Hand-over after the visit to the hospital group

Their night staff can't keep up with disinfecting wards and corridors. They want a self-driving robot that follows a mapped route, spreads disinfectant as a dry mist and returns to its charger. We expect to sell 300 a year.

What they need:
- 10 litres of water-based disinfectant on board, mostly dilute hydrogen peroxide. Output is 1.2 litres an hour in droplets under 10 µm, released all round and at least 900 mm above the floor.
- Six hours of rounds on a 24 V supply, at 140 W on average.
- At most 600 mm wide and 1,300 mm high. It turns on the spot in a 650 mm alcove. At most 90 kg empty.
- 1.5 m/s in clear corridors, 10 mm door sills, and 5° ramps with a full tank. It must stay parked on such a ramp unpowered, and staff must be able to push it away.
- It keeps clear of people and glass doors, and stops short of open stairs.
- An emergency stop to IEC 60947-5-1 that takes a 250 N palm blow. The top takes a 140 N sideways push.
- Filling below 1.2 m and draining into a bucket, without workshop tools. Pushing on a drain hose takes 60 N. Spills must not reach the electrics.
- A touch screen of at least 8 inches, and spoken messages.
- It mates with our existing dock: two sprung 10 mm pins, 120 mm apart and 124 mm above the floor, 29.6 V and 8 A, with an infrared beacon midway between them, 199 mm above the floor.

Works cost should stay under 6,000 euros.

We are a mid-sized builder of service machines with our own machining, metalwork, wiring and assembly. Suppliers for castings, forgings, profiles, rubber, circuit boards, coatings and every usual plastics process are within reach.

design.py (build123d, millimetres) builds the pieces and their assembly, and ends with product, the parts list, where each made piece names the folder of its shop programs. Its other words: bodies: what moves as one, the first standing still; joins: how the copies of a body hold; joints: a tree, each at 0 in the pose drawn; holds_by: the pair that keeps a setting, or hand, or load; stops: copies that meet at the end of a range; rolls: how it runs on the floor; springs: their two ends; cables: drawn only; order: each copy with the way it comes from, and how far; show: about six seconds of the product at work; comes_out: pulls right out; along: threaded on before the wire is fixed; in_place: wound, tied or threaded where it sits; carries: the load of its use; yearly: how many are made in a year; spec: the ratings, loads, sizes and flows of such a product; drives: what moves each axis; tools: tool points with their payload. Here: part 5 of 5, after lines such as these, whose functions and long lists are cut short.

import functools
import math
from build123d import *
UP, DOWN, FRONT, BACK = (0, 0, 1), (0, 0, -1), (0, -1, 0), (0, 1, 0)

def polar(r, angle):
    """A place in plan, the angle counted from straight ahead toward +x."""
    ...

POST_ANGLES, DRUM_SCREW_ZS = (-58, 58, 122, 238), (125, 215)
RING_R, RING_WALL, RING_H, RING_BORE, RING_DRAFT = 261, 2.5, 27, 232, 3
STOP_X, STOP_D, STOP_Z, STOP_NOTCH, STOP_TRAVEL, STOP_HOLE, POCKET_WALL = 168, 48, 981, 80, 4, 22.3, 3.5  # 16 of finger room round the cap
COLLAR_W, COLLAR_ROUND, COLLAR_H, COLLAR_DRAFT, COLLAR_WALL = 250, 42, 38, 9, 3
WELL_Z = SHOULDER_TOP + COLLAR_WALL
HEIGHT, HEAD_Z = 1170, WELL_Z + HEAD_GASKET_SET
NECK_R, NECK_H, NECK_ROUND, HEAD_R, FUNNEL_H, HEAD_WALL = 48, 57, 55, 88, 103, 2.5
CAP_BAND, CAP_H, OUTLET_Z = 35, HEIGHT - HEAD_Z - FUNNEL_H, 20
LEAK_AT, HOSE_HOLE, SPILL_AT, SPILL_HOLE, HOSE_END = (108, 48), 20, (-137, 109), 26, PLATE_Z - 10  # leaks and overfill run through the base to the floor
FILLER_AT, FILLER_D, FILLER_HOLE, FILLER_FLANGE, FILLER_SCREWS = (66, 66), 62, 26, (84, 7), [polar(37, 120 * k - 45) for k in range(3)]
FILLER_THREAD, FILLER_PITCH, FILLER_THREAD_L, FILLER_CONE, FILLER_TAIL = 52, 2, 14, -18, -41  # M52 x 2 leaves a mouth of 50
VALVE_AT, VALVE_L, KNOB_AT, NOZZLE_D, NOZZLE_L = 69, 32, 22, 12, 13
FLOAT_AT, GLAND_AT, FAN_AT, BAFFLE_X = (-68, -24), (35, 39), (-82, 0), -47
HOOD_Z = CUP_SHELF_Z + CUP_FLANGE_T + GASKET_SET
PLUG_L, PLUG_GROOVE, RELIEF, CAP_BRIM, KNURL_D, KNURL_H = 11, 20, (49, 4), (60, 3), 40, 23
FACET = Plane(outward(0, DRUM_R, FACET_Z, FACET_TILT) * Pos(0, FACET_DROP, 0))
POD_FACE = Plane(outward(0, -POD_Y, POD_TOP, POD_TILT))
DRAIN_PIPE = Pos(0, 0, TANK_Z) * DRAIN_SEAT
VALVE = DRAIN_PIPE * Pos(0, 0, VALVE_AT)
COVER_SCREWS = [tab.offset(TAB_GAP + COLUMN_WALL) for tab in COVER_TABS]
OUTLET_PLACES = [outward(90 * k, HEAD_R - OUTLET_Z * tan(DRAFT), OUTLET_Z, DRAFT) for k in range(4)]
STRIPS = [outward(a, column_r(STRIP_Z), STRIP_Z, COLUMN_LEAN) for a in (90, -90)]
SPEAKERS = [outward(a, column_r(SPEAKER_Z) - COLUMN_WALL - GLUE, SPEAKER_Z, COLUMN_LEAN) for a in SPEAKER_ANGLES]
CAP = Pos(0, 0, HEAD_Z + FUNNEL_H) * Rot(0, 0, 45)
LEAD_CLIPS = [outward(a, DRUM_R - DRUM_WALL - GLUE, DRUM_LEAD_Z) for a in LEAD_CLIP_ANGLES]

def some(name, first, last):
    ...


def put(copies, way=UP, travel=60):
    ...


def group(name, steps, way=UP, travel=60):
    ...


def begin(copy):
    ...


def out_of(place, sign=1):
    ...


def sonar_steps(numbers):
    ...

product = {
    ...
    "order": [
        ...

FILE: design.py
        put("Air clip-1", UP, 120), {"put": ["Air clip-2"], "path": [[0, -15, 0], [0, 0, 90]]}, {"put": ["Air hose-1"], "in_place": "threaded"}, put("Filter-1", BACK, 40),
        *group("riser", [begin("Riser-1"), put("Riser seal-1", DOWN, 20), put("Riser seal-2", UP, 20)], UP, 140),
        *group("top plate", [begin("Top plate-1"), put("Filler neck-1", DOWN, 30), put(some("Foot screw", 19, 21), DOWN, 20)], UP, 100), put(some("Deck screw", 19, 22), UP, 20),
        put("Battery-1", FRONT, 370), put("Battery stop-2", FRONT, 160),
        put(some("Battery screw", 7, 8), UP, 20), put("Battery plug-1", FRONT, 20), put(some("Drum plug", 1, 2), UP, 20),

        *group("front drum", [begin("Front drum-1"), put("Contact strip-1", FRONT, 270), put("Bumper band-1", FRONT, 270), put(some("Lens window", 1, 3), FACET.z_dir, 10), *sonar_steps((1, 2, 3)), put("Lead clip-1", out_of(LEAD_CLIPS[0], -1), 15)], FRONT, 280),
        *group("rear drum", [begin("Rear drum-1"), put("Contact strip-2", BACK, 270), put("Bumper band-2", BACK, 270), put("Power switch-1", BACK, 30), put("Switch nut-1", FRONT, 25), *sonar_steps((4, 5, 6)), put("Lead clip-2", out_of(LEAD_CLIPS[1], -1), 15)], BACK, 280),
        *[step for k, a in enumerate(POST_ANGLES, 1) for step in (put(some("Drum screw", 2 * k - 1, 2 * k), (*polar(1, a), 0), 20), put(f"Screw cover-{k}", (*polar(1, a), 0), 10))],
        *group("column", [
            begin("Front column-1"), put("Skirt hoop-1", DOWN, 30),
            *[step for k, place in enumerate(STRIPS, 1) for step in (put(f"Light strip-{k}", out_of(place, -1), 20), put(f"LED bar-{k}", out_of(place, -1), 20))],
            *[step for k, place in enumerate(SPEAKERS, 1) for step in (put(f"Speaker ring-{k}", out_of(place, -1), 30), put(f"Speaker-{k}", out_of(place, -1), 30))],
            put("Shoulder-1", UP, 20), put("Release button-1", UP, 30), put("Switch nut-2", DOWN, 25),
            {"group": "stop", "steps": [begin("Stop pocket-1"), put(["Stop button-1", "Stop cap-1"]), put("Stop nut-1", DOWN, 50)]}, {"put": ["@stop"], "path": [[0, 0, -15], [-60, 0, 0], [0, 0, -700]]},
            *group("screen", [begin("Screen pod-1"), put("Display-1", BACK, 130), put(some("Screen clamp", 1, 2), BACK, 110), put(some("Long tapping screw", 1, 4), BACK, 20),
                              put("Screen computer-1", -POD_FACE.z_dir, 110)], FRONT, 120)], UP, 720),
        put("Well seal-1", UP, 30), put("Collar-1", UP, 50), put(some("Sealing washer", 1, 4), UP, 10), put(some("Collar screw", 1, 4), UP, 25), put("Head gasket-1", UP, 40),
        *group("top", [
            begin("Head funnel-1"),
            *group("head cap", [begin("Head cap-1"), *[put(f"Mist outlet-{k}", out_of(CAP * place), 30) for k, place in enumerate(OUTLET_PLACES, 1)]], UP, 20)]),
        # The head's screws go in through the open back.
        {"put": ["Head screw-1"], "path": [[0, 0, -40], [-150, 0, 0], [-70, 100, 0]]}, {"put": ["Head screw-2"], "path": [[0, 0, -50], [0, 90, 0], [70, 110, 0]]},
        {"put": ["Head screw-3"], "path": [[0, 0, -40], [-5, -60, 0], [-110, 0, 0], [-70, 100, 0]]},
        put("Rear column-1", BACK, 280), *[put(f"Cover screw-{k}", out_of(Rot(0, 0, 180) * Location(place)), 12) for k, place in enumerate(COVER_SCREWS, 1)], put("Drain hatch-1", BACK, 30),
        {"put": ["Filler cap-1"], "path": [[0, 0, COLLAR_H + PLUG_L - 2], [90, 90, 0]]},
    ],
    "show": [
        {"light": True, "move": {"scanner": 360, "fan": 720}, "seconds": 0.8},
        {"move": {"roll": 120, "scanner": 900, "fan": 2160, **{f"swivel {k}": 180 for k in range(1, 5)}}, "seconds": 1.2},
        {"move": {"roll": 700, "scanner": 1800, "fan": 4320}, "seconds": 1.6, "steady": True},
        {"move": {"roll": 820, "left slide": 6, "right slide": 6, "scanner": 2160, "fan": 5040}, "seconds": 0.5, "steady": True},
        {"move": {"roll": 940, "left slide": 0, "right slide": 0, "scanner": 2520, "fan": 5760}, "seconds": 0.5, "steady": True},
        {"move": {"roll": 1200, "scanner": 3240, "fan": 7200}, "seconds": 1.1},
        {"move": {"stop": STOP_TRAVEL}, "seconds": 0.4},
    ],
    "spec": {
        "size": [2 * RING_R, 2 * RING_R, HEIGHT], "grams": 75000, "volts": 24, "watts": 140, "run_hours": 6,  # the mean over a round; 185 W at full mist
        "loads": [{"on": "Stop button-1", "newtons": 250, "way": DOWN},  # a palm's blow
                  {"on": "Drain valve-1", "newtons": 60, "way": FRONT},  # a hose is pushed on
                  {"on": "Head cap-1", "newtons": 140, "way": [1, 0, 0]}],  # the push that would tip it when full
        "flows": [{"of": "air", "bar": 0.001, "in": [FAN_AT[0] + 14, FAN_AT[1] + 14, HOOD_Z + 1], "out": [*polar(HEAD_R - 4, 45), HEAD_Z + FUNNEL_H + OUTLET_Z], "bore": 6},
                  {"of": "water", "bar": 0.06, "in": list(DRAIN_PIPE.position), "out": list((VALVE * Pos(0, 0, VALVE_L + NOZZLE_L - 2)).position), "open": {"drain": 90}, "shut": {"drain": 0}, "bore": 6},
                  {"of": "water", "bar": 0.04, "in": [*FILLER_AT, WELL_Z + FILLER_CONE], "out": [*SPILL_AT, HOSE_END + 3], "bore": 10}],  # overfill
    },
}
